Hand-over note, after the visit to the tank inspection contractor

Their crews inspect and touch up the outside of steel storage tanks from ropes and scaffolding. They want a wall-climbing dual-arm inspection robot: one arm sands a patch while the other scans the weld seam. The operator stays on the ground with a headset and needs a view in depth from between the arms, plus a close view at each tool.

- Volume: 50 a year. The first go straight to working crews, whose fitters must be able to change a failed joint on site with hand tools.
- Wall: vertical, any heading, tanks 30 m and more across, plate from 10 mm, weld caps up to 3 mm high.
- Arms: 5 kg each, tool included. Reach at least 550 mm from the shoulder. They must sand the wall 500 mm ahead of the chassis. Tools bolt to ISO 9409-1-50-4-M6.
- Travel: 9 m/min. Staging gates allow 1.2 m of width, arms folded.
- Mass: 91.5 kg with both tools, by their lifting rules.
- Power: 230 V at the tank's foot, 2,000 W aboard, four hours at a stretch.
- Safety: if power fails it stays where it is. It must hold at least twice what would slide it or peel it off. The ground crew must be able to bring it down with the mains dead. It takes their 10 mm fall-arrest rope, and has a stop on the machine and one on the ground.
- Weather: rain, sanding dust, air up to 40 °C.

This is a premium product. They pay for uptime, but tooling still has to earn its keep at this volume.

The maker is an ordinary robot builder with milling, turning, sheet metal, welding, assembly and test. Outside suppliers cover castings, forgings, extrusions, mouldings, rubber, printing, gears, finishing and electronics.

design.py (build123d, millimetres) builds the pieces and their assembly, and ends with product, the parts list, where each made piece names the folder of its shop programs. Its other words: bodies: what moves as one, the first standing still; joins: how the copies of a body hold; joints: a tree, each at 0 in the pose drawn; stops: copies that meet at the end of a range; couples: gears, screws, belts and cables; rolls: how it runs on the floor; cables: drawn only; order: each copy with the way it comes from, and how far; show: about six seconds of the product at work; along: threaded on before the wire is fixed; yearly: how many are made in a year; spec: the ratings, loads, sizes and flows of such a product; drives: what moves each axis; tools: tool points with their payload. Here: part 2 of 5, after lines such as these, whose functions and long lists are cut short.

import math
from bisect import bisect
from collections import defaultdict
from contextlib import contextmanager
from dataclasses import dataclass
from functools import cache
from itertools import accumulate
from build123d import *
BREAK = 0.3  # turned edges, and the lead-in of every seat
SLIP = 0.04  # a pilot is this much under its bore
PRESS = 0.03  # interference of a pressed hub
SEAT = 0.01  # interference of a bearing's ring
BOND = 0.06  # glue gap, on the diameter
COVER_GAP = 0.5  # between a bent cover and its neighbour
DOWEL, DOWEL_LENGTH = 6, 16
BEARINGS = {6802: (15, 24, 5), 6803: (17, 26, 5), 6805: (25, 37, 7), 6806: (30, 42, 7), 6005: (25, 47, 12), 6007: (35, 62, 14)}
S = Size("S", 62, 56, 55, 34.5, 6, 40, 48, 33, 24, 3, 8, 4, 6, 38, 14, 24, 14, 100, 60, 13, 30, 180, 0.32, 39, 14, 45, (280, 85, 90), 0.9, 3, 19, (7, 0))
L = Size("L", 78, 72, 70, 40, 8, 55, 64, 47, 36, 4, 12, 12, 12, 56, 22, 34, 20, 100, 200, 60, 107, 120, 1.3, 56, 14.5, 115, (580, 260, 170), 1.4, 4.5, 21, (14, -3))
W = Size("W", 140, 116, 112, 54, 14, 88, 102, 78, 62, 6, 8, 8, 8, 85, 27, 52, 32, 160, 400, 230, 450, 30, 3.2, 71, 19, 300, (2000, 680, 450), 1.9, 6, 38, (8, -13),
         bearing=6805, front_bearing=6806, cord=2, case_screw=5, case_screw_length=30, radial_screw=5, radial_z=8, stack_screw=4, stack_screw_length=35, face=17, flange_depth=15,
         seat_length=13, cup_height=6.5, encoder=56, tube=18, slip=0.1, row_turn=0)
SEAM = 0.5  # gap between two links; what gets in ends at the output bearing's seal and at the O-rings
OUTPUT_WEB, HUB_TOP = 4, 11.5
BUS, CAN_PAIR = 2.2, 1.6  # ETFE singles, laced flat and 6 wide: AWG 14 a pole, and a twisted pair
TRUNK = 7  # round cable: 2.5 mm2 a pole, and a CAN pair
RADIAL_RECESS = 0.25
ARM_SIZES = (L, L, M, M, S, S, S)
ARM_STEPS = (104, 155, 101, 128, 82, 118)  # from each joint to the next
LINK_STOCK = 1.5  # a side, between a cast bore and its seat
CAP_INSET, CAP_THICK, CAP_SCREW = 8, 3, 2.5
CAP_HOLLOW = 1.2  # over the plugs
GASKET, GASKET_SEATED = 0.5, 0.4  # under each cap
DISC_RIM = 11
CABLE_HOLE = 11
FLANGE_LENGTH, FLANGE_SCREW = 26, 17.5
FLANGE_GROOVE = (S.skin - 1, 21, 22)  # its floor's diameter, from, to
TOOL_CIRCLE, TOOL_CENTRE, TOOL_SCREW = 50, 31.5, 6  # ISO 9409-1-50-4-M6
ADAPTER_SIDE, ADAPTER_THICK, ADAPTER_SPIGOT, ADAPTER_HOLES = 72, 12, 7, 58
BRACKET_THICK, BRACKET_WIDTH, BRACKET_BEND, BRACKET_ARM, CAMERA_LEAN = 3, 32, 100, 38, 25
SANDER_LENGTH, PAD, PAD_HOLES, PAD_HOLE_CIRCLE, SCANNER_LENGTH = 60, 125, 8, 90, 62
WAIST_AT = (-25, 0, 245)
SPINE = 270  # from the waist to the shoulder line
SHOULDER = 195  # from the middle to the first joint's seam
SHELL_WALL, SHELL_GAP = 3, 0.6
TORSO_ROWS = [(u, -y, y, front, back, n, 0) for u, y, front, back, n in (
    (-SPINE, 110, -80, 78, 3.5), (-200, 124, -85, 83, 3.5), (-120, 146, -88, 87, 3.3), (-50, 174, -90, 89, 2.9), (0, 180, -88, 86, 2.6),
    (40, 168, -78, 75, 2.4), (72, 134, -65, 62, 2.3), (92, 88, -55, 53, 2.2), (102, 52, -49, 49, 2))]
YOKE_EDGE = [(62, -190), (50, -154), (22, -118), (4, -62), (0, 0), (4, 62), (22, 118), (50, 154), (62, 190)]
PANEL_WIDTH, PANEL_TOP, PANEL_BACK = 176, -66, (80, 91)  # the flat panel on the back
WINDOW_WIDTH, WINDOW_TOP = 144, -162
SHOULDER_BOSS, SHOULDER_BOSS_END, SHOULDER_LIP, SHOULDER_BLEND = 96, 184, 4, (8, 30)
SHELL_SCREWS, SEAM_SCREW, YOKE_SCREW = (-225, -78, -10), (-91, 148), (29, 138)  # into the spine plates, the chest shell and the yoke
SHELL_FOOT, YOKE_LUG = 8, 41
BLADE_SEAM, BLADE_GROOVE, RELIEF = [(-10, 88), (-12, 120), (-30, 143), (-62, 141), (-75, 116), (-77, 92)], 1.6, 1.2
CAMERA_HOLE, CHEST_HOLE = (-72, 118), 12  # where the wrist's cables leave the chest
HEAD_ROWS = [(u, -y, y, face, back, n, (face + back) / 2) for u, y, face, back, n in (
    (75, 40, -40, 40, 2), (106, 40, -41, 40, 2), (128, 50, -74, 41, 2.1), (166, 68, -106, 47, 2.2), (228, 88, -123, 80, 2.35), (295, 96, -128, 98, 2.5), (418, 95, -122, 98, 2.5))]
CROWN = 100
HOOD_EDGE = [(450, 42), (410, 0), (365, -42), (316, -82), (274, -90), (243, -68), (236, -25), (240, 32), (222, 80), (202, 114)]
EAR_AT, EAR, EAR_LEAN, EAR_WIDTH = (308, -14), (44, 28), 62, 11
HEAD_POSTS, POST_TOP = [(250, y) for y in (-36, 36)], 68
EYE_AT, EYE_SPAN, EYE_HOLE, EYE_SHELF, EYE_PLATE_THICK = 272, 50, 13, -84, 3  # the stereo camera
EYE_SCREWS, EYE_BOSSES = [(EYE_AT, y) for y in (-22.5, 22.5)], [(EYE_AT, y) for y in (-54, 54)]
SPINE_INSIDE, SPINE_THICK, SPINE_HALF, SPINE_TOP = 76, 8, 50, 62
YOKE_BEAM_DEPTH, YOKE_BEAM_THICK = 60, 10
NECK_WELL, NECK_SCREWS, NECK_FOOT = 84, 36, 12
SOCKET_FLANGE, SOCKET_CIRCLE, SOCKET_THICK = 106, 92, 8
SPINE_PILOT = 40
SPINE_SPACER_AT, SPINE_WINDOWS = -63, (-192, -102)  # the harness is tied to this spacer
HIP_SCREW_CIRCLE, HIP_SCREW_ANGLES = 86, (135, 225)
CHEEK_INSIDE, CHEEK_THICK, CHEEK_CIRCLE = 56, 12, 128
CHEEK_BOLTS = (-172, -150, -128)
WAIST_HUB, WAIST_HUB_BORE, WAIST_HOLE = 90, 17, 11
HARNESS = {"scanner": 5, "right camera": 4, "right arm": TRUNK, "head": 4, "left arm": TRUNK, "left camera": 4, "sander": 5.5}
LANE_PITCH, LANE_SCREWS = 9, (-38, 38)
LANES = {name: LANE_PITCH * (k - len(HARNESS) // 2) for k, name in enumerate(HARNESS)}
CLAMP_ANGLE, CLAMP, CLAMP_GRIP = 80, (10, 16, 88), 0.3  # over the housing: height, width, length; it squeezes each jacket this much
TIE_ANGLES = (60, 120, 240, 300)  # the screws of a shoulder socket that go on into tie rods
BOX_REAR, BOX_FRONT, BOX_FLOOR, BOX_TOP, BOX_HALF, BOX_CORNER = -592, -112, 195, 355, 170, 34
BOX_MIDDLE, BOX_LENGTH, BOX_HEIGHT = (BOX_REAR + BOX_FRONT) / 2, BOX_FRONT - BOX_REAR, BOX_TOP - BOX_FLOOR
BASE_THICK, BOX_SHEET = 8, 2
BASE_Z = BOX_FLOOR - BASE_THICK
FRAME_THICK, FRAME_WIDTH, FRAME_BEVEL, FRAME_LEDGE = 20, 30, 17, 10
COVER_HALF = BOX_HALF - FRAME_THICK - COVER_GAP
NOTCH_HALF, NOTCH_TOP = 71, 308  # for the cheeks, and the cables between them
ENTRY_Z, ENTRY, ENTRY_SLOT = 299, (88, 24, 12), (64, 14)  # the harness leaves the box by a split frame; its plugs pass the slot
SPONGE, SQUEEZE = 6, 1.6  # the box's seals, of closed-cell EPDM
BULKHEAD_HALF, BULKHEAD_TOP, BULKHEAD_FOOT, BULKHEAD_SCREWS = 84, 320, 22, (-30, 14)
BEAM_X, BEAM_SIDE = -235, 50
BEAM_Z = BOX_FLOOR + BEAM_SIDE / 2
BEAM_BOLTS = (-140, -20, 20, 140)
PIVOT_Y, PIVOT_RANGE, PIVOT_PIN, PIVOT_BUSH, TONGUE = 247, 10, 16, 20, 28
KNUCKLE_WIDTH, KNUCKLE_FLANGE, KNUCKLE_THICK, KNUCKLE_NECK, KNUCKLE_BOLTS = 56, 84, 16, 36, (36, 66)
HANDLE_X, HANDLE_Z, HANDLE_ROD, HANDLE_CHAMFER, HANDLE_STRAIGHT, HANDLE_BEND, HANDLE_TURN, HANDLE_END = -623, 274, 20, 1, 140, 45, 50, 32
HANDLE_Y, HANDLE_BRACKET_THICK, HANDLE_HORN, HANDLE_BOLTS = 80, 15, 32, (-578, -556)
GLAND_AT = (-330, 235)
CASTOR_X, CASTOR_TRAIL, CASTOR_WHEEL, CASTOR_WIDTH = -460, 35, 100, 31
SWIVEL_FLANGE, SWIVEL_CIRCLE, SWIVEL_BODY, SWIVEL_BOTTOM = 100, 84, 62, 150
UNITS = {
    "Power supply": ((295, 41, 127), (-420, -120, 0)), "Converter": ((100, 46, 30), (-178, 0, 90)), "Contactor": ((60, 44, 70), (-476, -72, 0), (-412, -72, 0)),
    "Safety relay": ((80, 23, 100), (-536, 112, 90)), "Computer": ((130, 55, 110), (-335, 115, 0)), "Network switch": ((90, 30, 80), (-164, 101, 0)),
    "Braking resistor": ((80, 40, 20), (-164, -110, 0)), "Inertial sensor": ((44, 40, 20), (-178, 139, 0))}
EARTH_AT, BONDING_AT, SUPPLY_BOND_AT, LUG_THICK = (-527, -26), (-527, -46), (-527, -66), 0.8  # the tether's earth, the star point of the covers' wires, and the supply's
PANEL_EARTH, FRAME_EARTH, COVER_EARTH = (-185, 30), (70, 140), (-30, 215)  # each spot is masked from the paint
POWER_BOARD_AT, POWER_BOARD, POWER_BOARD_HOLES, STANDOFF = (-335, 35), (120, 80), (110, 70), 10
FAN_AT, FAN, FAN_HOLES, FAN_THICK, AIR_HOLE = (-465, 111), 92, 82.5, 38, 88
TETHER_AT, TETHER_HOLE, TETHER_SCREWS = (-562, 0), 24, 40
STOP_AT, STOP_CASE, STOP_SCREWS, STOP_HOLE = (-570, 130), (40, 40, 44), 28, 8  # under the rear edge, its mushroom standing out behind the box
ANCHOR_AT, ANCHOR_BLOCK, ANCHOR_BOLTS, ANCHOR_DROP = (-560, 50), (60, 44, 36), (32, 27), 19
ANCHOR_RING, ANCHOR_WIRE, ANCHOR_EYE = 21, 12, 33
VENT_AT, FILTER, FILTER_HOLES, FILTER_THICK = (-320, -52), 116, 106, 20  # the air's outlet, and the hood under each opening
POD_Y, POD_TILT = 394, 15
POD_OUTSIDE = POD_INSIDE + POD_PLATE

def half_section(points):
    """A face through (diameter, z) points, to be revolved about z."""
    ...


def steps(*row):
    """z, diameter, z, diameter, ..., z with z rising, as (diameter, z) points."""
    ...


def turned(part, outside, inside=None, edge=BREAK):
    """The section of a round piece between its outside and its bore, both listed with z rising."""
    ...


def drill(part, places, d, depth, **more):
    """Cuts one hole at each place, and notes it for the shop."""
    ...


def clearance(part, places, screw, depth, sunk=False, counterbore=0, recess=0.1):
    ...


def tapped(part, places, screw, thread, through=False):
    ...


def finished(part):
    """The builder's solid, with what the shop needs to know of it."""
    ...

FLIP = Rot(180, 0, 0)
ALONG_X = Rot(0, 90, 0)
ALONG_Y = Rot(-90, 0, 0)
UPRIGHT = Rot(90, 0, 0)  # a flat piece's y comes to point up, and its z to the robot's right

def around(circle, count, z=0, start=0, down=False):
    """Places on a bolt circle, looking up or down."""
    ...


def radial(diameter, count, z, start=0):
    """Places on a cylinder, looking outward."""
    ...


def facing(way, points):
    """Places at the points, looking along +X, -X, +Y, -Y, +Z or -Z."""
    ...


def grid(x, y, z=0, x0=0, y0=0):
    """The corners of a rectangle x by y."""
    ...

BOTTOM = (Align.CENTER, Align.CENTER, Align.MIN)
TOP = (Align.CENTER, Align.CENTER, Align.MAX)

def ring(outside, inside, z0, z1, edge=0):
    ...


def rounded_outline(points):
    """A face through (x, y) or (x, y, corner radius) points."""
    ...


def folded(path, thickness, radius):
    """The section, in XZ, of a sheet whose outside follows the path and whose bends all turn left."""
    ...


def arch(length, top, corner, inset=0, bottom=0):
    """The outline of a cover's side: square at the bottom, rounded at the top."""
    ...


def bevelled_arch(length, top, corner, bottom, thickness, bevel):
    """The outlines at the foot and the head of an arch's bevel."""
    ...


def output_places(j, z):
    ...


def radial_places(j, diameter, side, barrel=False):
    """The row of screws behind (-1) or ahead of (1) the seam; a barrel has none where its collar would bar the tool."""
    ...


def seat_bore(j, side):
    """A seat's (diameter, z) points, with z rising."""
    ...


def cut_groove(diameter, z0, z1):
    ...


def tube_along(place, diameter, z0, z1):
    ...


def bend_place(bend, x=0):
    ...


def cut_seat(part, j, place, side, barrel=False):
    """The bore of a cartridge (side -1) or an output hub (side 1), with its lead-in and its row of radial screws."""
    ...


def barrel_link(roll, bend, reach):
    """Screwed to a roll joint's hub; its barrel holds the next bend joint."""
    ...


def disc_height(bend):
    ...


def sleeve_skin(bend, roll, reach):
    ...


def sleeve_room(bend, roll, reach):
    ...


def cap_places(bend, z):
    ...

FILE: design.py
@cache
def sleeve_link(bend, roll, reach):
    """Its disc is screwed to a bend joint's output; its sleeve holds the next roll joint."""
    place, web = bend_place(bend), bend.face + OUTPUT_WEB
    with BuildPart() as p:
        add(sleeve_skin(bend, roll, reach))
        add(sleeve_room(bend, roll, reach), mode=Mode.SUBTRACT)
        add(tube_along(place, bend.nose + 2 * SEAM, 0, bend.z_nose + SEAM), mode=Mode.SUBTRACT)
        add([tube_along(place, bend.output, 0, bend.face), tube_along(place, bend.skin - 2 * DISC_RIM, web, disc_height(bend) + 1)], mode=Mode.SUBTRACT)
        drill(p, [place * Pos(0, 0, web)], CABLE_HOLE, OUTPUT_WEB, through=True)
        clearance(p, [place * spot for spot in output_places(bend, web)], bend.output_screw, OUTPUT_WEB)
        tapped(p, [place * spot for spot in cap_places(bend, disc_height(bend))], CAP_SCREW, 6.5)
        cut_seat(p, roll, Pos(reach, 0, 0) * ALONG_X, -1)
    return finished(p)


def link_sizes(k):
    """The joint before the link, the joint in it, and their distance."""
    return ARM_SIZES[k], ARM_SIZES[k + 1], ARM_STEPS[k]


def make_shoulder_link():
    return barrel_link(*link_sizes(0))


def make_upper_arm():
    return sleeve_link(*link_sizes(1))


def make_elbow_link():
    return barrel_link(*link_sizes(2))


def make_forearm():
    return sleeve_link(*link_sizes(3))


def make_wrist_link():
    return barrel_link(*link_sizes(4))


def make_hand_link():
    return sleeve_link(*link_sizes(5))


@cache
def make_joint_cap(j):
    """Closes a disc over its output screws and the cable."""
    with BuildPart() as p:
        revolve(half_section([(0, CAP_HOLLOW), (j.skin - 2 * DISC_RIM - 4, CAP_HOLLOW), (j.skin - 2 * DISC_RIM - 4, -1.5), (j.skin - 2 * DISC_RIM - 0.6, -1.5), (j.skin - 2 * DISC_RIM - 0.6, 0),
                              (j.skin - CAP_INSET, 0), (j.skin - CAP_INSET, CAP_THICK - 0.8), (j.skin - CAP_INSET - 1.6, CAP_THICK), (0, CAP_THICK)]), Axis.Z)
        clearance(p, cap_places(j, CAP_THICK), CAP_SCREW, CAP_THICK, sunk=True)
    return finished(p)


@cache
def make_cap_gasket(j):
    with BuildPart() as p:
        with BuildSketch():
            Circle((j.skin - CAP_INSET) / 2)
            Circle(j.skin / 2 - DISC_RIM, mode=Mode.SUBTRACT)
        extrude(amount=GASKET)
        clearance(p, cap_places(j, GASKET), CAP_SCREW, GASKET)
    return finished(p)


def tool_places(z, down=False):
    return around(TOOL_CIRCLE, 4, z, 45, down)


@cache
def make_tool_flange():
    """ISO 9409-1-50-4-M6."""
    with BuildPart() as p:
        revolve(turned(p, steps(SEAM, S.skin, FLANGE_LENGTH), seat_bore(S, 1) + steps(HUB_TOP, S.nose + 4 * SEAM, S.face + OUTPUT_WEB + SEAM, TOOL_CENTRE, FLANGE_LENGTH)), Axis.Z)
        cut_groove(*FLANGE_GROOVE)
        tapped(p, radial(S.skin, 1, FLANGE_SCREW, 180), 3, 9)
        tapped(p, tool_places(FLANGE_LENGTH), TOOL_SCREW, 9.5)
        drill(p, around(TOOL_CIRCLE, 1, FLANGE_LENGTH), DOWEL, 8, ream=True)
        clearance(p, radial_places(S, S.skin, 1), S.radial_screw, (S.skin - S.seat) / 2 + 0.3, sunk=True, recess=RADIAL_RECESS)
    return finished(p)


@cache
def make_flange_seal():
    # Shuts the flange's centre round the tool's tail, between the hub's screws and the adapter's spigot
    z = S.face + OUTPUT_WEB + S.output_screw
    return ring(TOOL_CENTRE + 0.8, BUS, z + 0.3, FLANGE_LENGTH + BRACKET_THICK - ADAPTER_SPIGOT, BREAK)


def adapter_corners(z):
    return grid(ADAPTER_HOLES, ADAPTER_HOLES, z)


@cache
def make_tool_adapter():
    with BuildPart() as p:
        with BuildSketch():
            RectangleRounded(ADAPTER_SIDE, ADAPTER_SIDE, 6)
        extrude(amount=ADAPTER_THICK)
        Cylinder(TOOL_CENTRE / 2 - SLIP / 2, ADAPTER_SPIGOT, align=TOP)
        chamfer(p.edges().group_by(Axis.Z)[0], BREAK)
        drill(p, [Pos(0, 0, ADAPTER_THICK)], CABLE_HOLE, ADAPTER_THICK + ADAPTER_SPIGOT, through=True)
        clearance(p, tool_places(ADAPTER_THICK), TOOL_SCREW, ADAPTER_THICK, counterbore=TOOL_SCREW + 1)
        clearance(p, facing("+Z", adapter_corners(ADAPTER_THICK)), 4, ADAPTER_THICK)
        drill(p, around(TOOL_CIRCLE, 1, ADAPTER_THICK), DOWEL + 0.1, ADAPTER_THICK, through=True)
    return finished(p)


def bracket_path():
    """The underside of the camera bracket: under the tool, then leaning in toward it."""
    lean = math.radians(CAMERA_LEAN)
    return [(-S.skin / 2, 0), (BRACKET_BEND, 0), (BRACKET_BEND + BRACKET_ARM * math.cos(lean), BRACKET_ARM * math.sin(lean))]


CAMERA_PLACE = Pos(BRACKET_BEND, 0, 0) * Rot(0, -CAMERA_LEAN, 0) * Pos(BRACKET_ARM - 14, 0, BRACKET_THICK)
CAMERA_SCREWS = [(0, y, 0) for y in (-10, 10)]


@cache
def make_camera_bracket():
    with BuildPart() as p:
        extrude(folded(bracket_path(), BRACKET_THICK, BRACKET_THICK), amount=BRACKET_WIDTH / 2, both=True)
        Box(S.skin, S.skin, BRACKET_THICK, align=BOTTOM, mode=Mode.SUBTRACT)
        with BuildSketch():
            Circle(S.skin / 2)
            Rectangle(S.skin / 2 + 1, BRACKET_WIDTH, align=(Align.MIN, Align.CENTER))
        extrude(amount=BRACKET_THICK)
        drill(p, [Pos(0, 0, BRACKET_THICK)], TOOL_CENTRE + 0.5, BRACKET_THICK, through=True)
        clearance(p, tool_places(BRACKET_THICK), TOOL_SCREW, BRACKET_THICK)
        clearance(p, around(TOOL_CIRCLE, 1, BRACKET_THICK), DOWEL, BRACKET_THICK)
        clearance(p, [CAMERA_PLACE * Pos(spot) for spot in CAMERA_SCREWS], 3, BRACKET_THICK)
    return finished(p)


@cache
def make_wrist_camera():
    with BuildPart() as p:
        with BuildSketch():
            RectangleRounded(42, 42, 6)
        extrude(amount=23)
        with Locations((0, -9, 23), (0, 9, 23)):
            Cylinder(5, 1, align=TOP, mode=Mode.SUBTRACT)
        tapped(p, facing("-Z", CAMERA_SCREWS), 3, 6)
    return p.part


PAD_FOOT = SANDER_LENGTH + 7


@cache
def make_sander_body():
    with BuildPart() as p:
        with BuildSketch() as plan:
            Rectangle(ADAPTER_SIDE, ADAPTER_SIDE)
            chamfer(plan.vertices(), 4)
        extrude(amount=SANDER_LENGTH)
        with Locations(*grid(ADAPTER_SIDE, ADAPTER_SIDE, SANDER_LENGTH / 2 + 2)):
            Box(30, 30, 28, mode=Mode.SUBTRACT)
        with Locations((0, 0, SANDER_LENGTH)):
            Cylinder(27, 6, align=BOTTOM)
        with Locations((0, 0, SANDER_LENGTH + 6)):
            Cylinder(8.1, 20, align=TOP, mode=Mode.SUBTRACT)
        with Locations(*facing("-X", [(-ADAPTER_SIDE / 2, 0, 12)])):
            Cylinder(7, 6, align=BOTTOM)  # purge air fitting
            Cylinder(5.5, 17, align=BOTTOM)
        tapped(p, facing("-Z", adapter_corners(0)), 4, 10)
    return p.part


@cache
def make_sander_spindle():
    with BuildPart() as p:
        revolve(turned(p, steps(PAD_FOOT - 20, 16, PAD_FOOT)), Axis.Z)
        tapped(p, [Pos(0, 0, PAD_FOOT)], 8, 13)
    return p.part


@cache
def make_sander_pad():
    z = PAD_FOOT
    with BuildPart() as p:
        revolve(half_section([(0, z - 11), (7, z - 11), (8, z - 10.5), (8, z), (60, z), (76, z + 5), (PAD - 14, z + 7), (PAD, z + 17), (PAD, z + 19), (0, z + 19)]), Axis.Z)
        drill(p, around(PAD_HOLE_CIRCLE, PAD_HOLES, z + 19), 8, 19, through=True)
    return p.part


@cache
def make_scanner():
    with BuildPart() as p:
        with BuildSketch():
            RectangleRounded(ADAPTER_SIDE, ADAPTER_SIDE, 6)
        extrude(amount=9)
        with BuildSketch(Plane.XZ) as side:
            Polygon((-30, 9), (30, 9), (30, SCANNER_LENGTH - 18), (8, SCANNER_LENGTH), (-30, SCANNER_LENGTH), align=None)
            fillet(side.vertices().filter_by(lambda v: v.Y > 10), 4)
        extrude(amount=21, both=True)
        with Locations((-12, 0, SCANNER_LENGTH)):
            Box(20, 28, 1.5, align=TOP, mode=Mode.SUBTRACT)  # the laser's window
        tapped(p, facing("-Z", adapter_corners(0)), 4, 9, through=True)
    return p.part


# ---------------------------------------------------------------- sculpted bodies
def section(x, y0, y1, z0, z1, n, mid):
    """The outline across x: y0 to y1 wide at height mid, z0 to z1 high; n is 2 for an ellipse and more for a fuller one."""
    y, half, edges = (y0 + y1) / 2, (y1 - y0) / 2, []
    for high in (z1 - mid, z0 - mid):
        turns = [k * math.pi / 400 for k in range(401)]
        rise = [abs(math.sin(t)) ** (2 / n) if 0 < k < 400 else 0 for k, t in enumerate(turns)]
        fine = [Vector(x, y + half * math.copysign(abs(math.cos(t)) ** (2 / n), math.cos(t)), mid + high * r) for t, r in zip(turns, rise)]
        run = [0, *accumulate((b - a).length for a, b in zip(fine, fine[1:]))]
        spots = [(bisect(run, s := run[-1] * k / 12) - 1, s) for k in range(1, 12)]
        points = [fine[0], *(fine[i] + (fine[i + 1] - fine[i]) * ((s - run[i]) / (run[i + 1] - run[i])) for i, s in spots), fine[-1]]
        ways = [Vector(0, 0, way * high).normalized() * (run[-1] / 12) for way in (1, -1)]
        edges.append(Edge.make_spline(points, ways, parameters=list(range(13)), scale=False))
    return Wire(edges)


def dome(row, depth):
    """Rows that close a body over the last depth of its length."""
    x, y0, y1, z0, z1, n, mid = row
    return [(x - depth * (1 - math.sqrt(1 - f * f)), y0 * f, y1 * f, mid + (z0 - mid) * f, mid + (z1 - mid) * f, n, mid)
            for f in (1, 0.99, 0.97, 0.93, 0.87, 0.8, 0.7, 0.6, 0.5, 0.4, 0.3, 0.2, 0.12)]


def even(rows, count=30):
    """Rows at even steps, on curves that pass through the given ones and never overshoot them."""
    runs = [math.hypot(b[0] - a[0], max(abs(v - u) for u, v in zip(a[1:5], b[1:5]))) for a, b in zip(rows, rows[1:])]
    rates = [[(v - u) / h for u, v in zip(a, b)] for a, b, h in zip(rows, rows[1:], runs)]
    slopes = [rates[0], *([2 * p * q / (p + q) if p * q > 0 else 0 for p, q in zip(a, b)] for a, b in zip(rates, rates[1:])), rates[-1]]
    out = []
    for i in range(count):
        s, k = i * sum(runs) / (count - 1), 0
        while k < len(runs) - 1 and s > runs[k]:
            s, k = s - runs[k], k + 1
        t, h = s / runs[k], runs[k]
        out.append([(1 + 2 * t) * (1 - t) ** 2 * a + t * (1 - t) ** 2 * h * p + t * t * (3 - 2 * t) * b + t * t * (t - 1) * h * q
                    for a, b, p, q in zip(rows[k], rows[k + 1], slopes[k], slopes[k + 1])])
    return out


def body(rows, wall=0, crown=0):
    """A smooth solid along x through the rows. With wall: the room inside it, open at the first row."""
    if wall:
        def slope(k, i):
            a, b = rows[max(k - 1, 0)], rows[min(k + 1, len(rows) - 1)]
            return (b[i] - a[i]) / (b[0] - a[0])
        rows = [(r[0], *(r[i] + wall * math.hypot(1, slope(k, i)) * (1 if i % 2 else -1) for i in range(1, 5)), *r[5:]) for k, r in enumerate(rows)]
        rows = [(rows[0][0] - 1, *rows[0][1:]), *rows[1:-1], (rows[-1][0] - wall, *rows[-1][1:])]
    if crown:
        rows = [*rows[:-1], *dome(rows[-1], crown - wall)]
    return Solid.make_loft([section(*r) for r in even(rows)])


# ---------------------------------------------------------------- torso and head
SPINE_OUTSIDE = SPINE_INSIDE + SPINE_THICK
SPINE_MIDDLE = SPINE_INSIDE + SPINE_THICK / 2
NECK_FLOOR = SPINE_TOP + YOKE_BEAM_THICK
NECK_SPOTS = [(y, z) for y, z, _ in grid(NECK_SCREWS, NECK_SCREWS)]
YOKE_BEAM_SCREWS = (-18, 18)


def shell_places(side):
    """Screws of the back (1) or front (-1) shell, at the spine plates' edges."""
    return facing("+Z" if side > 0 else "-Z", [(u, y * SPINE_MIDDLE, side * SPINE_HALF) for u in SHELL_SCREWS for y in (-1, 1)])


def pair_places(spot, z):
    return facing("+Z", [(spot[0], side * spot[1], z) for side in (-1, 1)])


def shoulder_bosses():
    """A rounded lip round each arm, blended into the torso."""
    r, (flare, length) = SHOULDER_BOSS / 2, SHOULDER_BLEND
    half = [(0, SHOULDER_BOSS_END), (r, SHOULDER_BOSS_END, SHOULDER_LIP), (r, SHOULDER_BOSS_END - length + flare, 2 * flare), (r + flare, SHOULDER_BOSS_END - length)]
    return Solid.revolve(rounded_outline(half + [(x, -y, *radius) for x, y, *radius in half[::-1]]), 360, Axis.Y)


def blade_seams():
    """The groove round each shoulder blade."""
    with BuildPart() as p:
        with BuildSketch():
            SlotArc(Edge.make_spline(BLADE_SEAM), BLADE_GROOVE)
            mirror(about=Plane.XZ)
        extrude(amount=120, dir=(0, 0, 1))
        add(body(TORSO_ROWS, RELIEF), mode=Mode.SUBTRACT)
    return p.part


def back_panel(inset):
    bottom, top = PANEL_BACK
    with BuildPart() as p:
        with BuildSketch(Plane.XZ):
            Polygon((-SPINE - 5, 30), (PANEL_TOP - inset, 30), (PANEL_TOP - inset, top - inset), (-SPINE - 5, bottom - inset), align=None)
        extrude(amount=PANEL_WIDTH / 2 - inset, both=True)
        fillet([e for e in p.edges() if e.center().X > -SPINE and e.center().Z > 31], 8 - inset)
    return p.part


@cache
def torso_skin():
    return body(TORSO_ROWS)


@cache
def torso_room():
    return body(TORSO_ROWS, SHELL_WALL)


def yoke_zone(shift):
    """All that lies above the yoke's edge."""
    edge = [(u + shift, y) for u, y in YOKE_EDGE]
    with BuildPart() as p:
        with BuildSketch():
            with BuildLine():
                Spline(*edge)
                Polyline(edge[-1], (150, edge[-1][1]), (150, edge[0][1]), edge[0])
            make_face()
        extrude(amount=120, both=True)
    return p.part


@cache
def make_torso_shell(side):
    """The back (1) or the front (-1) of the torso."""
    with BuildPart() as p:
        add(torso_skin())
        add(shoulder_bosses())
        if side > 0:
            add(back_panel(0))
        with Locations((-SPINE + 0.2, 0, side * SHELL_GAP / 2)):
            Box(2 * SPINE, 500, 150, align=(Align.MIN, Align.CENTER, Align.MIN if side > 0 else Align.MAX), mode=Mode.INTERSECT)
        solid = p.part
        add(torso_room(), mode=Mode.SUBTRACT)
        if side > 0:
            add(back_panel(SHELL_WALL), mode=Mode.SUBTRACT)
        add(solid & Compound([place * Solid.make_cylinder(6.5, 60) for place in shell_places(side) + pair_places(YOKE_SCREW, YOKE_LUG) * (side > 0)]))
        add(solid & Compound([tube_along(place, 18, -80, 80) for place in pair_places(SEAM_SCREW, 0)]))
        add([tube_along(place, 11, min(side, 0), max(side, 0)) for place in pair_places(SEAM_SCREW, 0)])
        add([tube_along(turn, SOCKET_FLANGE + 2, SPINE_OUTSIDE - SHELL_GAP, SPINE_OUTSIDE + SOCKET_THICK) for turn in (ALONG_Y, UPRIGHT)], mode=Mode.SUBTRACT)
        add(yoke_zone(-SHELL_GAP), mode=Mode.SUBTRACT)
        Cylinder(L.skin / 2 + 2, 2 * SHOULDER, rotation=(90, 0, 0), mode=Mode.SUBTRACT)
        if side > 0:
            with BuildSketch():
                with Locations((WINDOW_TOP - 100, 0)):
                    RectangleRounded(200, WINDOW_WIDTH, 6)
            extrude(amount=120, mode=Mode.SUBTRACT)
            add(blade_seams(), mode=Mode.SUBTRACT)
            clearance(p, pair_places(SEAM_SCREW, 80), 4, 80, counterbore=80 - SHELL_FOOT)
            clearance(p, pair_places(YOKE_SCREW, 80), 4, 80 - YOKE_LUG, counterbore=80 - YOKE_LUG - 4)
        else:
            drill(p, pair_places(SEAM_SCREW, 0), 5, 10)
            drill(p, facing("-Z", [(CAMERA_HOLE[0], y * CAMERA_HOLE[1], -100) for y in (-1, 1)]), CHEST_HOLE, 70, through=True)
        clearance(p, [place * Pos(0, 0, 60) for place in shell_places(side)], 4, 60, counterbore=60 - SHELL_FOOT)
    return finished(p)


@cache
def make_yoke():
    """The white cover of the shoulders, with a well for the neck."""
    with BuildPart() as p:
        add(torso_skin())
        add(yoke_zone(0), mode=Mode.INTERSECT)
        add(torso_room(), mode=Mode.SUBTRACT)
        with BuildSketch(Plane.XY.offset(YOKE_LUG), mode=Mode.PRIVATE) as lugs:
            with Locations(*pair_places((YOKE_SCREW[0] + 20, YOKE_SCREW[1]), 0)):
                SlotCenterToCenter(40, 11)
        add(extrude(lugs.sketch, amount=-SHELL_FOOT, mode=Mode.PRIVATE) & body(TORSO_ROWS, RELIEF))
        drill(p, pair_places(YOKE_SCREW, YOKE_LUG), 5, SHELL_FOOT, through=True)
        add(tube_along(ALONG_X, NECK_WELL + 2 * SHELL_WALL, NECK_FLOOR, TORSO_ROWS[-1][0] - 1))
        add(tube_along(ALONG_X, NECK_WELL, NECK_FLOOR + SHELL_WALL, 120), mode=Mode.SUBTRACT)
        Cylinder(SHOULDER_BOSS / 2 + SHELL_GAP, 2 * SHOULDER, rotation=(90, 0, 0), mode=Mode.SUBTRACT)
        clearance(p, facing("-X", [(NECK_FLOOR, y, z) for y, z in NECK_SPOTS]), 4, SHELL_WALL)
        drill(p, facing("-X", [(NECK_FLOOR, 0, 0)]), 20, SHELL_WALL, through=True)
    return finished(p)


def hip_places(z):
    return [Rot(0, 0, a) * Pos(HIP_SCREW_CIRCLE / 2, 0, z) for a in HIP_SCREW_ANGLES]


@cache
def make_hip_cap():
    """Rounds the torso off about the waist axis, z, outside a spine plate."""
    _, _, half, _, depth, n, _ = TORSO_ROWS[0]

    def bowl(inset):
        heights = [WINDOW_WIDTH / 2 - inset / 3 + (half - inset * 2 / 3 - WINDOW_WIDTH / 2) * f for f in (0, 0.3, 0.55, 0.75, 0.9, 0.98)]
        points = [((depth - inset) * (1 - (z / (half - inset)) ** n) ** (1 / n), 0, z) for z in heights] + [(0, 0, half - inset)]
        return Face(Wire([Edge.make_spline(points), *Wire.make_polygon([points[-1], (0, 0, heights[0]), points[0]], close=False).edges()]))
    with BuildPart() as p:
        revolve(bowl(0), Axis.Z)
        solid = p.part
        revolve(bowl(SHELL_WALL), Axis.Z, mode=Mode.SUBTRACT)
        add(solid & Compound([place * Solid.make_cylinder(6, 30) for place in hip_places(SPINE_OUTSIDE)]))
        split(bisect_by=Plane.YZ.offset(-SHELL_GAP / 2), keep=Keep.BOTTOM)
        clearance(p, hip_places(half), 4, half - SPINE_OUTSIDE, counterbore=half - SPINE_OUTSIDE - 4)
    return finished(p)


@cache
def head_skin():
    return body(HEAD_ROWS, crown=CROWN)


@cache
def head_room():
    return body(HEAD_ROWS, SHELL_WALL, CROWN)


def hood_zone(gap):
    """All that lies behind the hood's edge, with the gap to the head."""
    curve = Edge.make_spline([(u, 0, z) for u, z in HOOD_EDGE])
    edge = [curve.position_at(k / 20) + curve.tangent_at(k / 20).cross(Vector(0, 1, 0)) * gap for k in range(21)]
    face = Face(Wire([Edge.make_spline(edge), *Wire.make_polygon([edge[-1], (edge[-1].X, 0, 130), (edge[0].X, 0, 130), edge[0]], close=False).edges()]))
    return Pos(0, -120, 0) * Solid.extrude(face, (0, 240, 0))


@cache
def make_head():
    """Visor, jaw and neck in one, open at the back."""
    foot = HEAD_ROWS[0][0]
    with BuildPart() as p:
        add(head_skin())
        add(head_room(), mode=Mode.SUBTRACT)
        add(hood_zone(SHELL_GAP), mode=Mode.SUBTRACT)
        add(tube_along(ALONG_X, 2 * HEAD_ROWS[0][2] - SHELL_WALL, foot, foot + NECK_FOOT))
        posts = [Pos(u, y, EYE_SHELF) * FLIP * Solid.make_cylinder(7, 60) for u, y in EYE_BOSSES]
        add(body(HEAD_ROWS, SHELL_WALL / 2, CROWN) & Compound(posts))
        drill(p, facing("+Z", [(u, y, EYE_SHELF) for u, y in EYE_BOSSES]), 5, 9)
        drill(p, facing("-X", [(foot, y, z) for y, z in NECK_SPOTS]), 5, NECK_FOOT, through=True)
        drill(p, facing("-X", [(foot, 0, 0)]), 20, NECK_FOOT, through=True)
        drill(p, facing("-Z", [(EYE_AT, y * EYE_SPAN / 2, -135) for y in (-1, 1)]), EYE_HOLE, 25, through=True)
    return finished(p)

@cache
def make_hood():
    with BuildPart() as p:
        add(head_skin())
        add(hood_zone(0), mode=Mode.INTERSECT)
        solid = p.part
        add(head_room(), mode=Mode.SUBTRACT)
        add(solid & Compound([Pos(u, y, POST_TOP) * Solid.make_cylinder(7, 40) for u, y in HEAD_POSTS]))
        with BuildSketch(Plane.XZ, mode=Mode.PRIVATE) as ear:
            with Locations(EAR_AT):
                Ellipse(*EAR, rotation=EAR_LEAN)
                with Locations(Vector(EAR_WIDTH, 0).rotate(Axis.Z, EAR_LEAN)):
                    Ellipse(*EAR, rotation=EAR_LEAN, mode=Mode.SUBTRACT)
        ears = extrude(ear.sketch, amount=120, both=True, mode=Mode.PRIVATE)
        add(ears - body(HEAD_ROWS, RELIEF, CROWN), mode=Mode.SUBTRACT)
        clearance(p, facing("+Z", [(u, y, POST_TOP + 40) for u, y in HEAD_POSTS]), 4, 40, counterbore=36)
    return finished(p)


@cache
def make_eye_plate():
    """Carries the stereo camera on the head's two bosses, and the hood's two pillars."""
    with BuildPart() as p:
        with BuildSketch():
            with Locations((EYE_AT - 11, 0)):
                RectangleRounded(44, 2 * EYE_BOSSES[1][1] + 14, 5)
        extrude(amount=EYE_PLATE_THICK)
        clearance(p, facing("+Z", [(u, y, EYE_PLATE_THICK) for u, y in EYE_SCREWS]), 3, EYE_PLATE_THICK)
        clearance(p, facing("+Z", [(u, y, EYE_PLATE_THICK) for u, y in EYE_BOSSES + HEAD_POSTS]), 4, EYE_PLATE_THICK)
    return finished(p)


@cache
def make_stereo_camera():
    with BuildPart() as p:
        with BuildSketch():
            SlotOverall(90, 25, rotation=90)
        extrude(amount=-25)
        with Locations(*[(0, y * EYE_SPAN / 2, -25) for y in (-1, 1)]):
            Cylinder(EYE_HOLE / 2 - 1, 6, align=TOP)
        tapped(p, facing("+Z", [(0, y, 0) for _, y in EYE_SCREWS]), 3, 6)
    return p.part


@cache
def make_spacer(diameter, length, screw):
    with BuildPart() as p:
        revolve(turned(p, steps(0, diameter, length)), Axis.Z)
        tapped(p, [Pos(0, 0, length)], screw, 2.5 * screw + 1)
        tapped(p, [FLIP], screw, 2.5 * screw + 1)
    return finished(p)


def spine_outline():
    return [(-SPINE - SPINE_HALF, -SPINE_HALF, SPINE_HALF - 1), (SPINE_TOP - 24, -SPINE_HALF, 20), (SPINE_TOP, -YOKE_BEAM_DEPTH / 2), (SPINE_TOP, YOKE_BEAM_DEPTH / 2),
            (SPINE_TOP - 24, SPINE_HALF, 20), (-SPINE - SPINE_HALF, SPINE_HALF, SPINE_HALF - 1)]


@cache
def make_spine_plate():
    t = SPINE_THICK
    with BuildPart() as p:
        with BuildSketch():
            add(rounded_outline(spine_outline()))
            with Locations(*[(u, 0) for u in SPINE_WINDOWS]):
                RectangleRounded(56, 56, 14, mode=Mode.SUBTRACT)
        extrude(amount=t)
        drill(p, [Pos(-SPINE, 0, t), Pos(0, 0, t)], SPINE_PILOT, t, through=True, ream=True)
        clearance(p, [Pos(-SPINE, 0, 0) * s for s in output_places(W, t)] + [Pos(SPINE_SPACER_AT, 0, t)], 6, t)
        tapped(p, [Pos(-SPINE, 0, 0) * s for s in hip_places(t)], 4, t, through=True)
        tapped(p, socket_places(t, (0, 180)), 6, t, through=True)
        clearance(p, socket_places(t, TIE_ANGLES), 6, t)
        tapped(p, facing("+X", [(SPINE_TOP, z, t / 2) for z in YOKE_BEAM_SCREWS]), 5, 11)
        for side in (-1, 1):
            tapped(p, facing("+Y" if side > 0 else "-Y", [(u, side * SPINE_HALF, t / 2) for u in SHELL_SCREWS]), 4, 10)
    return finished(p)


@cache
def make_yoke_beam():
    """Ties the spine plates, and carries the yoke and the head."""
    t = YOKE_BEAM_THICK
    with BuildPart() as p:
        with BuildSketch():
            RectangleRounded(YOKE_BEAM_DEPTH, 2 * SPINE_OUTSIDE + 4, 5)
        extrude(amount=t)
        clearance(p, facing("+Z", [(z, y * SPINE_MIDDLE, t) for z in YOKE_BEAM_SCREWS for y in (-1, 1)]), 5, t)
        clearance(p, facing("+Z", grid(NECK_SCREWS, NECK_SCREWS, t)), 4, t)
        drill(p, [Pos(0, 0, t)], 20, t, through=True)
    return finished(p)


def socket_places(z, angles=(0, 180, *TIE_ANGLES)):
    return [Rot(0, 0, a) * Pos(SOCKET_CIRCLE / 2, 0, z) for a in angles]


@cache
def make_shoulder_socket():
    """Holds an arm's first joint; z = 0 is that joint's seam."""
    foot = SPINE_OUTSIDE - SHOULDER
    with BuildPart() as p:
        revolve(turned(p, steps(foot - 4, SPINE_PILOT - SLIP, foot, SOCKET_FLANGE, foot + SOCKET_THICK, L.skin, 0),
                       steps(foot - 4, SPINE_PILOT - 8, foot + 6, L.seat - 2 * LINK_STOCK, L.z_shoulder) + seat_bore(L, -1)), Axis.Z)
        clearance(p, socket_places(foot + SOCKET_THICK), 6, SOCKET_THICK)
        clearance(p, radial_places(L, L.skin, -1), L.radial_screw, (L.skin - L.seat) / 2 + 0.3, sunk=True, recess=RADIAL_RECESS)
    return finished(p)


@cache
def make_socket_grommet():
    """Shuts a shoulder socket's bore round the bus; z = 0 is the bore's mouth."""
    with BuildPart() as p:
        revolve(turned(p, steps(-2, SPINE_PILOT - 3, 0, SPINE_PILOT - 7.6, 8), steps(-2, TRUNK, 0, SPINE_PILOT - 12, 8)), Axis.Z)
    return p.part


# ---------------------------------------------------------------- waist
WAIST_CABLE_Z = -2 * CHEEK_INSIDE + WAIST_HOLE / 2 + 2.5
DUCT, DUCT_BORE, DUCT_SEAL = 36, 8, (12, 8)  # from the housing, through the box's bulkhead
O_RING, O_RING_CORD, O_RING_SEATED = 114, 2, 1.5  # under the left cheek, which closes the driver board's room


def cheek_places(z, down=False):
    return around(CHEEK_CIRCLE, W.screws, z, 180 / W.screws, down)


@cache
def make_waist_housing():
    back = -2 * CHEEK_INSIDE
    with BuildPart() as p:
        revolve(turned(p, steps(back, W.skin, 0), steps(back, O_RING + 2 * O_RING_CORD, back + O_RING_SEATED, W.seat - 3, W.z_shoulder) + seat_bore(W, -1)), Axis.Z)
        tapped(p, [radial(W.skin, 1, y - CHEEK_INSIDE, CLAMP_ANGLE)[0] for y in LANE_SCREWS], 4, 7.5)
        tapped(p, cheek_places(0), 6, 14.5)
        tapped(p, cheek_places(back, down=True), 6, 14.5)
        clearance(p, radial_places(W, W.skin, -1), W.radial_screw, (W.skin - W.seat) / 2 + 0.3, sunk=True, recess=RADIAL_RECESS)
        drill(p, radial(W.skin, 1, WAIST_CABLE_Z, 180), WAIST_HOLE, (W.skin - W.seat) / 2 + 3, through=True)
    return finished(p)


@cache
def make_cable_clamp():
    """A saddle with a groove for each cable; z is the waist's axis."""
    (height, width, length), r = CLAMP, W.skin / 2
    with BuildPart() as p:
        with BuildSketch(Plane.YZ.offset(r + height)):
            RectangleRounded(width, length, 4)
        extrude(amount=-height - 1)
        Cylinder(r, length, mode=Mode.SUBTRACT)
        with BuildSketch(Plane.XZ):
            for name, d in HARNESS.items():
                with Locations((r, -LANES[name])):
                    SlotOverall(2 * (d - CLAMP_GRIP), d)
        revolve(axis=Axis.Z, mode=Mode.SUBTRACT)
        clearance(p, facing("+X", [(r + height, 0, z) for z in LANE_SCREWS]), 4, height + 0.5)
    return finished(p)


@cache
def make_waist_grommet():
    """The duct for the waist drive's own tail; z = 0 is the housing's outside."""
    length, (seal, depth) = (W.skin - W.seat) / 2 + 1, DUCT_SEAL
    with BuildPart() as p:
        revolve(turned(p, steps(-length, WAIST_HOLE - BOND, WAIST_AT[0] - W.skin / 2 - BULKHEAD_X + BOX_SHEET, seal + 3, DUCT), steps(-length, DUCT_BORE, DUCT - depth, seal, DUCT)), Axis.Z)
    return finished(p)


@cache
def make_duct_seal():
    return ring(DUCT_SEAL[0] + 1, TRUNK, DUCT - DUCT_SEAL[1], DUCT, BREAK)


@cache
def make_hub_plug():
    # Shuts the waist's hollow shaft
    with BuildPart() as p:
        revolve(turned(p, steps(W.face, WAIST_HUB_BORE + 0.6, W.face + 7)), Axis.Z)
    return p.part


CHEEK_REAR = BEAM_X + BEAM_SIDE / 2 - WAIST_AT[0]
CHEEK_FOOT = BOX_FLOOR - WAIST_AT[2]
CHEEK_TIES = (BEAM_Z - 10, BEAM_Z + 12)


@cache
def make_cheek(driven):
    """The right cheek lets the waist's hub through; the left one holds its outer bearing."""
    t, (_, bore, width), up = CHEEK_THICK, BEARINGS[6805], 1 if driven else -1
    with BuildPart() as p:
        with BuildSketch() as plan:
            Circle(W.skin / 2 + 1)
            add(rounded_outline([(CHEEK_REAR, CHEEK_FOOT), (0, CHEEK_FOOT), (0, 62), (-130, 44, 30), (CHEEK_REAR, 2)]))
            fillet([v for v in plan.vertices() if abs(math.hypot(v.X, v.Y) - W.skin / 2 - 1) < 0.01 and v.X < 0], 12)
            with Locations((-126, 4)):
                SlotOverall(50, 30, mode=Mode.SUBTRACT)
            if not driven:
                mirror(about=Plane.XZ, mode=Mode.REPLACE)
        extrude(amount=t, dir=(0, 0, 1))
        if driven:
            drill(p, [Pos(0, 0, t)], WAIST_HUB + 2, t, through=True)
        else:
            drill(p, [Pos(0, 0, t)], bore - 3, t, through=True, counterbore=(bore - SEAT, width), ream=True)
        clearance(p, cheek_places(t), 6, t, sunk=True)
        tapped(p, facing("-Y" if driven else "+Y", [(x - WAIST_AT[0], up * CHEEK_FOOT, t / 2) for x in CHEEK_BOLTS]), 8, 20)
        tapped(p, facing("-X", [(CHEEK_REAR, up * (z - WAIST_AT[2]), t / 2) for z in CHEEK_TIES]), 8, 18)
    return finished(p)


@cache
def make_waist_hub():
    face = SPINE_INSIDE - CHEEK_INSIDE
    with BuildPart() as p:
        revolve(turned(p, steps(W.z_nose + SEAM, WAIST_HUB, face, SPINE_PILOT - SLIP, face + 4), steps(W.z_nose + SEAM, W.output, W.face, WAIST_HUB_BORE, face + 4)), Axis.Z)
        clearance(p, output_places(W, face), 6, face - W.face)
    return finished(p)


@cache
def make_waist_journal():
    """z = 0 is the left cheek's outer face."""
    face, (bore, _, width) = SPINE_INSIDE - CHEEK_INSIDE - CHEEK_THICK, BEARINGS[6805]
    with BuildPart() as p:
        revolve(turned(p, steps(-width - 1, bore + SEAT, 0, bore + 3.5, 1, W.output, face, SPINE_PILOT - SLIP, face + 4)), Axis.Z)
        tapped(p, output_places(W, face), 6, face - 1, through=True)
    return finished(p)


# ---------------------------------------------------------------- box and frame
FRAME_Y = BOX_HALF - FRAME_THICK
FRAME_FEET = [side * (BOX_LENGTH - FRAME_WIDTH) / 2 for side in (-1, 1)]
PANEL_INSET = FRAME_WIDTH - FRAME_LEDGE
PANEL_SCREWS = [(side * (BOX_LENGTH / 2 - FRAME_WIDTH + FRAME_LEDGE / 2), h) for side in (-1, 1) for h in (30, 100)] + [
    (x, BOX_HEIGHT - FRAME_WIDTH + FRAME_LEDGE / 2) for x in (-140, 0, 140)]
COVER_SCREWS = (-125, 125)
CHEEK_Y = CHEEK_INSIDE + CHEEK_THICK / 2


def unit_feet(name):
    return facing("-Z", [(side * round(UNITS[name][0][0] / 3), 0, 0) for side in (-1, 1)])


def unit_places(name):
    return [Pos(x, y, BOX_FLOOR) * Rot(0, 0, turn) for x, y, turn in UNITS[name][1:]]


BASE_UNIT_SCREWS = [tuple((place * foot).position)[:2] for name in UNITS for place in unit_places(name) for foot in unit_feet(name)]
BASE_BOLTS = [(BEAM_X, y) for y in BEAM_BOLTS] + [(x, side * CHEEK_Y) for x in CHEEK_BOLTS for side in (-1, 1)]
BASE_FRAME_SCREWS = [(BOX_MIDDLE + x, side * (BOX_HALF - FRAME_THICK / 2 - 3)) for x in FRAME_FEET for side in (-1, 1)]
BASE_HANDLE_SCREWS = [(x, side * HANDLE_Y) for x in HANDLE_BOLTS for side in (-1, 1)]
BASE_BOARD_SCREWS = [s[:2] for s in grid(*POWER_BOARD_HOLES, 0, *POWER_BOARD_AT)]
BASE_FAN_SCREWS = [s[:2] for s in grid(FAN_HOLES, FAN_HOLES, 0, *FAN_AT)]
BASE_TETHER_SCREWS = [(TETHER_AT[0], TETHER_AT[1] + side * TETHER_SCREWS / 2) for side in (-1, 1)]
BASE_ANCHOR_BOLTS = [s[:2] for s in grid(*ANCHOR_BOLTS, 0, *ANCHOR_AT)]
BASE_STOP_SCREWS = [(STOP_AT[0] + x, STOP_AT[1] + 6) for x in (-STOP_SCREWS / 4, STOP_SCREWS / 2)]
STOP_LEAD_AT = (STOP_AT[0] + 3, STOP_AT[1] - 2)
BASE_FILTER_SCREWS = [s[:2] for middle in (FAN_AT, VENT_AT) for s in grid(FILTER_HOLES, FILTER_HOLES, 0, *middle)]
BULKHEAD_X = BOX_FRONT - BOX_SHEET - SPONGE + SQUEEZE
BASE_BULKHEAD_SCREWS = [(BULKHEAD_X - 14, y) for y in BULKHEAD_SCREWS]


def swivel_places(z, down=False):
    return around(SWIVEL_CIRCLE, 4, z, 0, down)


@cache
def make_base_plate():
    t = BASE_THICK

    def top(points):
        return facing("+Z", [(x, y, t) for x, y in points])
    with BuildPart() as p:
        with BuildSketch():
            with Locations((BOX_MIDDLE, 0)):
                RectangleRounded(BOX_LENGTH - 2 * BOX_SHEET, 2 * BOX_HALF, 3)
        extrude(amount=t)
        for at, d in (((CASTOR_X, 0), 40), (TETHER_AT, TETHER_HOLE), (STOP_LEAD_AT, STOP_HOLE), (FAN_AT, AIR_HOLE), (VENT_AT, AIR_HOLE)):
            drill(p, top([at]), d, t, through=True)
        clearance(p, top(BASE_BOLTS + BASE_ANCHOR_BOLTS), 8, t)
        clearance(p, top(BASE_FRAME_SCREWS + BASE_HANDLE_SCREWS), 6, t)
        clearance(p, top(BASE_UNIT_SCREWS + BASE_STOP_SCREWS), 4, t)
        tapped(p, [Pos(CASTOR_X, 0, 0) * s for s in swivel_places(t)], 6, t, through=True)
        tapped(p, top(BASE_FAN_SCREWS + BASE_TETHER_SCREWS + BASE_BULKHEAD_SCREWS), 4, t, through=True)
        tapped(p, top(BASE_BOARD_SCREWS + BASE_FILTER_SCREWS), 3, t, through=True)
        tapped(p, top([EARTH_AT, BONDING_AT, SUPPLY_BOND_AT]), 5, t, through=True)  # masked from the paint
        tapped(p, facing("-X", [(BOX_REAR + BOX_SHEET, y, t / 2) for y in COVER_SCREWS]) + facing("+X", [(BOX_FRONT - BOX_SHEET, y, t / 2) for y in COVER_SCREWS]), 4, 10)
    return finished(p)


@cache
def make_box_frame():
    """The bevelled edge of the box; the side panel lies flush in its rebate."""
    shape = (BOX_LENGTH, BOX_HEIGHT, BOX_CORNER)
    with BuildPart() as p:
        extrude(rounded_outline(arch(*shape)), amount=FRAME_THICK - FRAME_BEVEL)
        loft(bevelled_arch(*shape, 0, FRAME_THICK, FRAME_BEVEL), ruled=True)
        extrude(rounded_outline(arch(*shape, FRAME_WIDTH, -1)), amount=FRAME_THICK, mode=Mode.SUBTRACT)
        extrude(Pos(0, 0, FRAME_THICK - BOX_SHEET) * rounded_outline(arch(*shape, PANEL_INSET, -1)), amount=BOX_SHEET, mode=Mode.SUBTRACT)
        tapped(p, facing("+Z", [(x, h, FRAME_THICK - BOX_SHEET) for x, h in PANEL_SCREWS]), 3, 8)
        tapped(p, facing("-Y", [(x, 0, FRAME_THICK / 2 - 3) for x in FRAME_FEET]), 6, 14)
        tapped(p, facing("-Z", [(*FRAME_EARTH, 0)]), 5, 9)
    return finished(p)


@cache
def make_side_panel():
    with BuildPart() as p:
        with BuildSketch():
            add(rounded_outline(arch(BOX_LENGTH, BOX_HEIGHT, BOX_CORNER, PANEL_INSET + 0.4, 0.4)))
            with Locations((BEAM_X - BOX_MIDDLE, 0)):
                RectangleRounded(BEAM_SIDE + 2, 2 * BEAM_SIDE + 2, 1, mode=Mode.SUBTRACT)
        extrude(amount=BOX_SHEET)
        clearance(p, facing("+Z", [(x, h, BOX_SHEET) for x, h in PANEL_SCREWS]), 3, BOX_SHEET)
        clearance(p, [Pos(*PANEL_EARTH, BOX_SHEET)], 5, BOX_SHEET)
        drill(p, [Pos(GLAND_AT[0] - BOX_MIDDLE, GLAND_AT[1] - BOX_FLOOR, BOX_SHEET)], 16.4, BOX_SHEET, through=True)
    return finished(p)


BOX_COVER_PATH = [(BOX_FRONT, BASE_Z - 3), (BOX_FRONT, BOX_TOP), (BOX_REAR, BOX_TOP), (BOX_REAR, BASE_Z - 3)]
BOX_COVER_PLACES = facing("-X", [(BOX_REAR, y, BASE_Z + BASE_THICK / 2) for y in COVER_SCREWS]) + facing("+X", [(BOX_FRONT, y, BASE_Z + BASE_THICK / 2) for y in COVER_SCREWS])


@cache
def make_box_cover():
    with BuildPart() as p:
        extrude(folded(BOX_COVER_PATH, BOX_SHEET, BOX_CORNER - BOX_SHEET), amount=COVER_HALF, both=True)
        with BuildSketch(Plane.YZ.offset(BOX_FRONT)):
            RectangleRounded(2 * NOTCH_HALF, 2 * NOTCH_TOP, 6)
        extrude(amount=-5, mode=Mode.SUBTRACT)
        with BuildSketch(Plane.YZ.offset(BOX_REAR)):
            with Locations((-HANDLE_Y, 0), (HANDLE_Y, 0)):
                Rectangle(HANDLE_BRACKET_THICK + 2, 2 * BASE_Z + 2)
        extrude(amount=5, mode=Mode.SUBTRACT)
        clearance(p, BOX_COVER_PLACES, 4, BOX_SHEET)
        clearance(p, facing("-X", [(BOX_REAR, *COVER_EARTH)]), 5, BOX_SHEET)
    return finished(p)


# The seals are drawn at their free size, into what they press on
@cache
def make_cover_seal():
    """Stuck along a frame's inner face, under the cover's edge."""
    shape, inset = (BOX_LENGTH, BOX_HEIGHT, BOX_CORNER), BOX_SHEET - SQUEEZE
    with BuildPart() as p:
        extrude(rounded_outline(arch(*shape, inset)), amount=SPONGE)
        extrude(rounded_outline(arch(*shape, inset + SPONGE, -1)), amount=SPONGE, mode=Mode.SUBTRACT)
    return p.part


@cache
def make_panel_seal():
    """Stuck inside a side panel: it presses on the base plate and round the cross beam."""
    end, beam, half, top = BOX_LENGTH / 2 - FRAME_WIDTH, BEAM_X - BOX_MIDDLE, (BEAM_SIDE - SQUEEZE) / 2, BEAM_SIDE - SQUEEZE
    with BuildPart() as p:
        with BuildSketch():
            with Locations((0, -SQUEEZE)):
                Rectangle(2 * end, SPONGE, align=(Align.CENTER, Align.MIN))
            with Locations((beam, -SQUEEZE)):
                Rectangle(2 * (half + SPONGE), top + SQUEEZE + SPONGE, align=(Align.CENTER, Align.MIN))
                Rectangle(2 * half, top + SQUEEZE, align=(Align.CENTER, Align.MIN), mode=Mode.SUBTRACT)
        extrude(amount=SPONGE)
    return p.part


@cache
def make_rear_seal():
    """Stuck along the base plate's rear edge, behind the cover."""
    with BuildPart() as p:
        Box(SPONGE, 2 * (FRAME_Y - SPONGE), SPONGE, align=BOTTOM)
    return p.part


DUCT_AT = (-CHEEK_INSIDE - WAIST_CABLE_Z, WAIST_AT[2])
CHEEK_BACK = 294  # a cheek's top, where it passes the bulkhead
ENTRY_PLACES = facing("+X", [(BULKHEAD_X, y, ENTRY_Z) for y in LANE_SCREWS])
ENTRY_THREADS = facing("+Z", [(y, 0, 0) for y in LANE_SCREWS])
BULKHEAD_PATH = [(BULKHEAD_X - BULKHEAD_FOOT, BOX_FLOOR), (BULKHEAD_X, BOX_FLOOR), (BULKHEAD_X, BULKHEAD_TOP)]


@cache
def make_front_seal():
    """Between bulkhead and cover: it hugs the cheeks and the duct, and shuts the cover's notch. Its x is the robot's y."""
    with BuildPart() as p:
        with BuildSketch():
            with Locations((0, BOX_FLOOR)):
                Rectangle(2 * (FRAME_Y - SPONGE), SPONGE, align=(Align.CENTER, Align.MIN))
                Rectangle(2 * BULKHEAD_HALF, BULKHEAD_TOP - BOX_FLOOR, align=(Align.CENTER, Align.MIN))
            with Locations((0, ENTRY_Z)):
                RectangleRounded(ENTRY[0], 2 * (NOTCH_TOP - ENTRY_Z), 3, mode=Mode.SUBTRACT)
            with Locations((-CHEEK_Y, BOX_FLOOR), (CHEEK_Y, BOX_FLOOR)):
                Rectangle(CHEEK_THICK - SQUEEZE, CHEEK_BACK - SQUEEZE / 2 - BOX_FLOOR, align=(Align.CENTER, Align.MIN), mode=Mode.SUBTRACT)
            with Locations(DUCT_AT):
                Circle((WAIST_HOLE - SQUEEZE) / 2, mode=Mode.SUBTRACT)
        extrude(amount=SPONGE)
    return p.part


@cache
def make_bulkhead():
    # Stands astride the cheeks behind the cover's notch, its foot bedded in sealant, and backs the front seal
    with BuildPart() as p:
        extrude(folded(BULKHEAD_PATH, BOX_SHEET, BOX_SHEET), amount=BULKHEAD_HALF, both=True)
        with BuildSketch(Plane.YZ.offset(BULKHEAD_X)):
            with Locations((-CHEEK_Y, 0), (CHEEK_Y, 0)):
                Rectangle(CHEEK_THICK + 2 * COVER_GAP, 2 * (CHEEK_BACK + 2 * COVER_GAP))
            with Locations((-BULKHEAD_HALF, BOX_FLOOR), (BULKHEAD_HALF, BOX_FLOOR)):
                Rectangle(2 * (BULKHEAD_HALF - CHEEK_Y), 4 * BOX_SHEET + 2 * COVER_GAP)
            with Locations((0, ENTRY_Z)):
                RectangleRounded(*ENTRY_SLOT, 2)
        extrude(amount=-BULKHEAD_FOOT, mode=Mode.SUBTRACT)
        clearance(p, ENTRY_PLACES, 4, BOX_SHEET)
        drill(p, facing("+X", [(BULKHEAD_X, *DUCT_AT)]), WAIST_HOLE + 0.6, BOX_SHEET, through=True)
        clearance(p, facing("+Z", [(x, y, BOX_FLOOR + BOX_SHEET) for x, y in BASE_BULKHEAD_SCREWS]), 4, BOX_SHEET)
    return finished(p)


@cache
def make_cable_entry():
    # A split frame on a gasket, whose slit inserts seal and grip each cable; its x is the robot's y
    with BuildPart() as p:
        with BuildSketch():
            RectangleRounded(*ENTRY[:2], 3)
            for name, d in HARNESS.items():
                with Locations((LANES[name], 0)):
                    Circle(d / 2, mode=Mode.SUBTRACT)
        extrude(amount=-ENTRY[2])
        tapped(p, ENTRY_THREADS, 4, ENTRY[2], through=True)
    return p.part


@cache
def make_anchor_block():
    """Bolted under the base plate, whose underside is z = 0; the fall-arrest eye stands out of its rear face."""
    length, width, height = ANCHOR_BLOCK
    with BuildPart() as p:
        with BuildSketch():
            RectangleRounded(length, width, 4)
        extrude(amount=-height)
        tapped(p, facing("+Z", grid(*ANCHOR_BOLTS)), 8, 20)
        tapped(p, facing("-X", [(-length / 2, 0, -ANCHOR_DROP)]), 12, 27)
    return finished(p)


@cache
def make_anchor_eye():
    with BuildPart() as p:
        revolve(half_section([(0, -24), (10, -24), (12, -23), (12, 0), (30, 0), (30, 8), (20, 13), (0, 13)]), Axis.Z)
        with Locations((0, 0, ANCHOR_EYE)):
            Torus(ANCHOR_RING, ANCHOR_WIRE / 2, rotation=(90, 0, 0))
    return p.part


BEAM_POCKETS, BEAM_POCKET = (-195, -103, 103, 195), (42, 30)  # none crosses a side panel
TONGUE_ROOT = PIVOT_Y - BEAM_SIDE / 2 - 3


@cache
def make_cross_beam():
    """Each end is a tongue, whose corners stop the pod's pivot."""
    half = BEAM_SIDE / 2
    with BuildPart() as p:
        Box(BEAM_SIDE, 2 * TONGUE_ROOT, BEAM_SIDE)
        Box(TONGUE, 2 * (PIVOT_Y + half), BEAM_SIDE)
        with BuildSketch(Plane.YZ):
            with Locations(*[(y, 0) for y in BEAM_POCKETS]):
                SlotOverall(*BEAM_POCKET)
        extrude(amount=half, both=True, mode=Mode.SUBTRACT)
        drill(p, facing("+X", [(TONGUE / 2, side * PIVOT_Y, 0) for side in (-1, 1)]), PIVOT_BUSH, TONGUE, through=True, ream=True)
        clearance(p, facing("+X", [(half, side * CHEEK_Y, z - BEAM_Z) for side in (-1, 1) for z in CHEEK_TIES]), 8, BEAM_SIDE)
        tapped(p, facing("-Z", [(0, y, -half) for y in BEAM_BOLTS]), 8, 20)
    return finished(p)


KNUCKLE_FACE = POD_Y - POD_OUTSIDE - PIVOT_Y
KNUCKLE_ROOT = BEAM_SIDE / 2 * (math.cos(math.radians(PIVOT_RANGE)) + math.sin(math.radians(PIVOT_RANGE)))
BUSH_COLLAR = 1.5
FORK_GAP = TONGUE + 2 * BUSH_COLLAR + 0.4
PIN_LENGTH = KNUCKLE_WIDTH - 0.15
KNUCKLE_DOWELS = (-KNUCKLE_BOLTS[1] / 2, KNUCKLE_BOLTS[1] / 2)  # they take the drive's torque


def knuckle_outline():
    """Seen along the pin, which lies at the origin."""
    r, back = BEAM_SIDE / 2, KNUCKLE_FACE - KNUCKLE_THICK
    half = [(-r, r, r - 0.5), (r + 12, r, 10), (r + 26, KNUCKLE_NECK / 2, 10), (back, KNUCKLE_NECK / 2, 8), (back, KNUCKLE_FLANGE / 2, 1), (KNUCKLE_FACE, KNUCKLE_FLANGE / 2, 1)]
    return [(x, -y, radius) for x, y, radius in half] + half[::-1]


@cache
def make_knuckle():
    """The pin lies along z, and the pod toward +x."""
    with BuildPart() as p:
        extrude(rounded_outline(knuckle_outline()), amount=KNUCKLE_WIDTH / 2, both=True)
        with Locations((KNUCKLE_ROOT, 0, 0)):
            Box(2 * BEAM_SIDE, 2 * BEAM_SIDE, FORK_GAP, align=(Align.MAX, Align.CENTER, Align.CENTER), mode=Mode.SUBTRACT)
        drill(p, [Pos(0, 0, KNUCKLE_WIDTH / 2)], PIVOT_PIN, KNUCKLE_WIDTH, through=True, ream=True)
        clearance(p, facing("+X", [(KNUCKLE_FACE, y, z) for z, y, _ in grid(*KNUCKLE_BOLTS)]), 8, KNUCKLE_THICK)
        drill(p, facing("+X", [(KNUCKLE_FACE, y, 0) for y in KNUCKLE_DOWELS]), DOWEL + 0.1, KNUCKLE_THICK, through=True)
    return finished(p)


@cache
def make_pivot_bush():
    with BuildPart() as p:
        revolve(turned(p, steps(-12, PIVOT_BUSH + PRESS, 0, 28, BUSH_COLLAR), steps(-12, PIVOT_PIN + 0.02, BUSH_COLLAR)), Axis.Z)
    return p.part


@cache
def make_pivot_pin():
    with BuildPart() as p:
        revolve(turned(p, steps(-PIN_LENGTH, PIVOT_PIN - SLIP, 0, 24, 4)), Axis.Z)
        tapped(p, [Pos(0, 0, -PIN_LENGTH) * FLIP], 8, 17)
    return finished(p)


def handle_path():
    """The left half of the handle's centre line, from its middle; x is forward."""
    turn = math.radians(HANDLE_TURN)
    end = Vector(HANDLE_BEND * (1 - math.cos(turn)), HANDLE_STRAIGHT + HANDLE_BEND * math.sin(turn))
    return Vector(0, HANDLE_STRAIGHT), end, end + Vector(math.sin(turn), math.cos(turn)) * HANDLE_END


@cache
def make_handle():
    start, bent, end = handle_path()
    with BuildPart() as p:
        with BuildLine() as line:
            Line((0, 0), start)
            TangentArc(start, bent, tangent=(0, 1))
            Line(bent, end)
        with BuildSketch(Plane.XZ):
            Circle(HANDLE_ROD / 2)
        sweep(path=line.wire())
        chamfer(p.faces().filter_by(GeomType.PLANE).sort_by(Axis.Y)[-1].edges(), HANDLE_CHAMFER)
        mirror(about=Plane.XZ)
        clearance(p, facing("-X", [(-HANDLE_ROD / 2, side * HANDLE_Y, 0) for side in (-1, 1)]), 6, HANDLE_ROD)
    return finished(p)
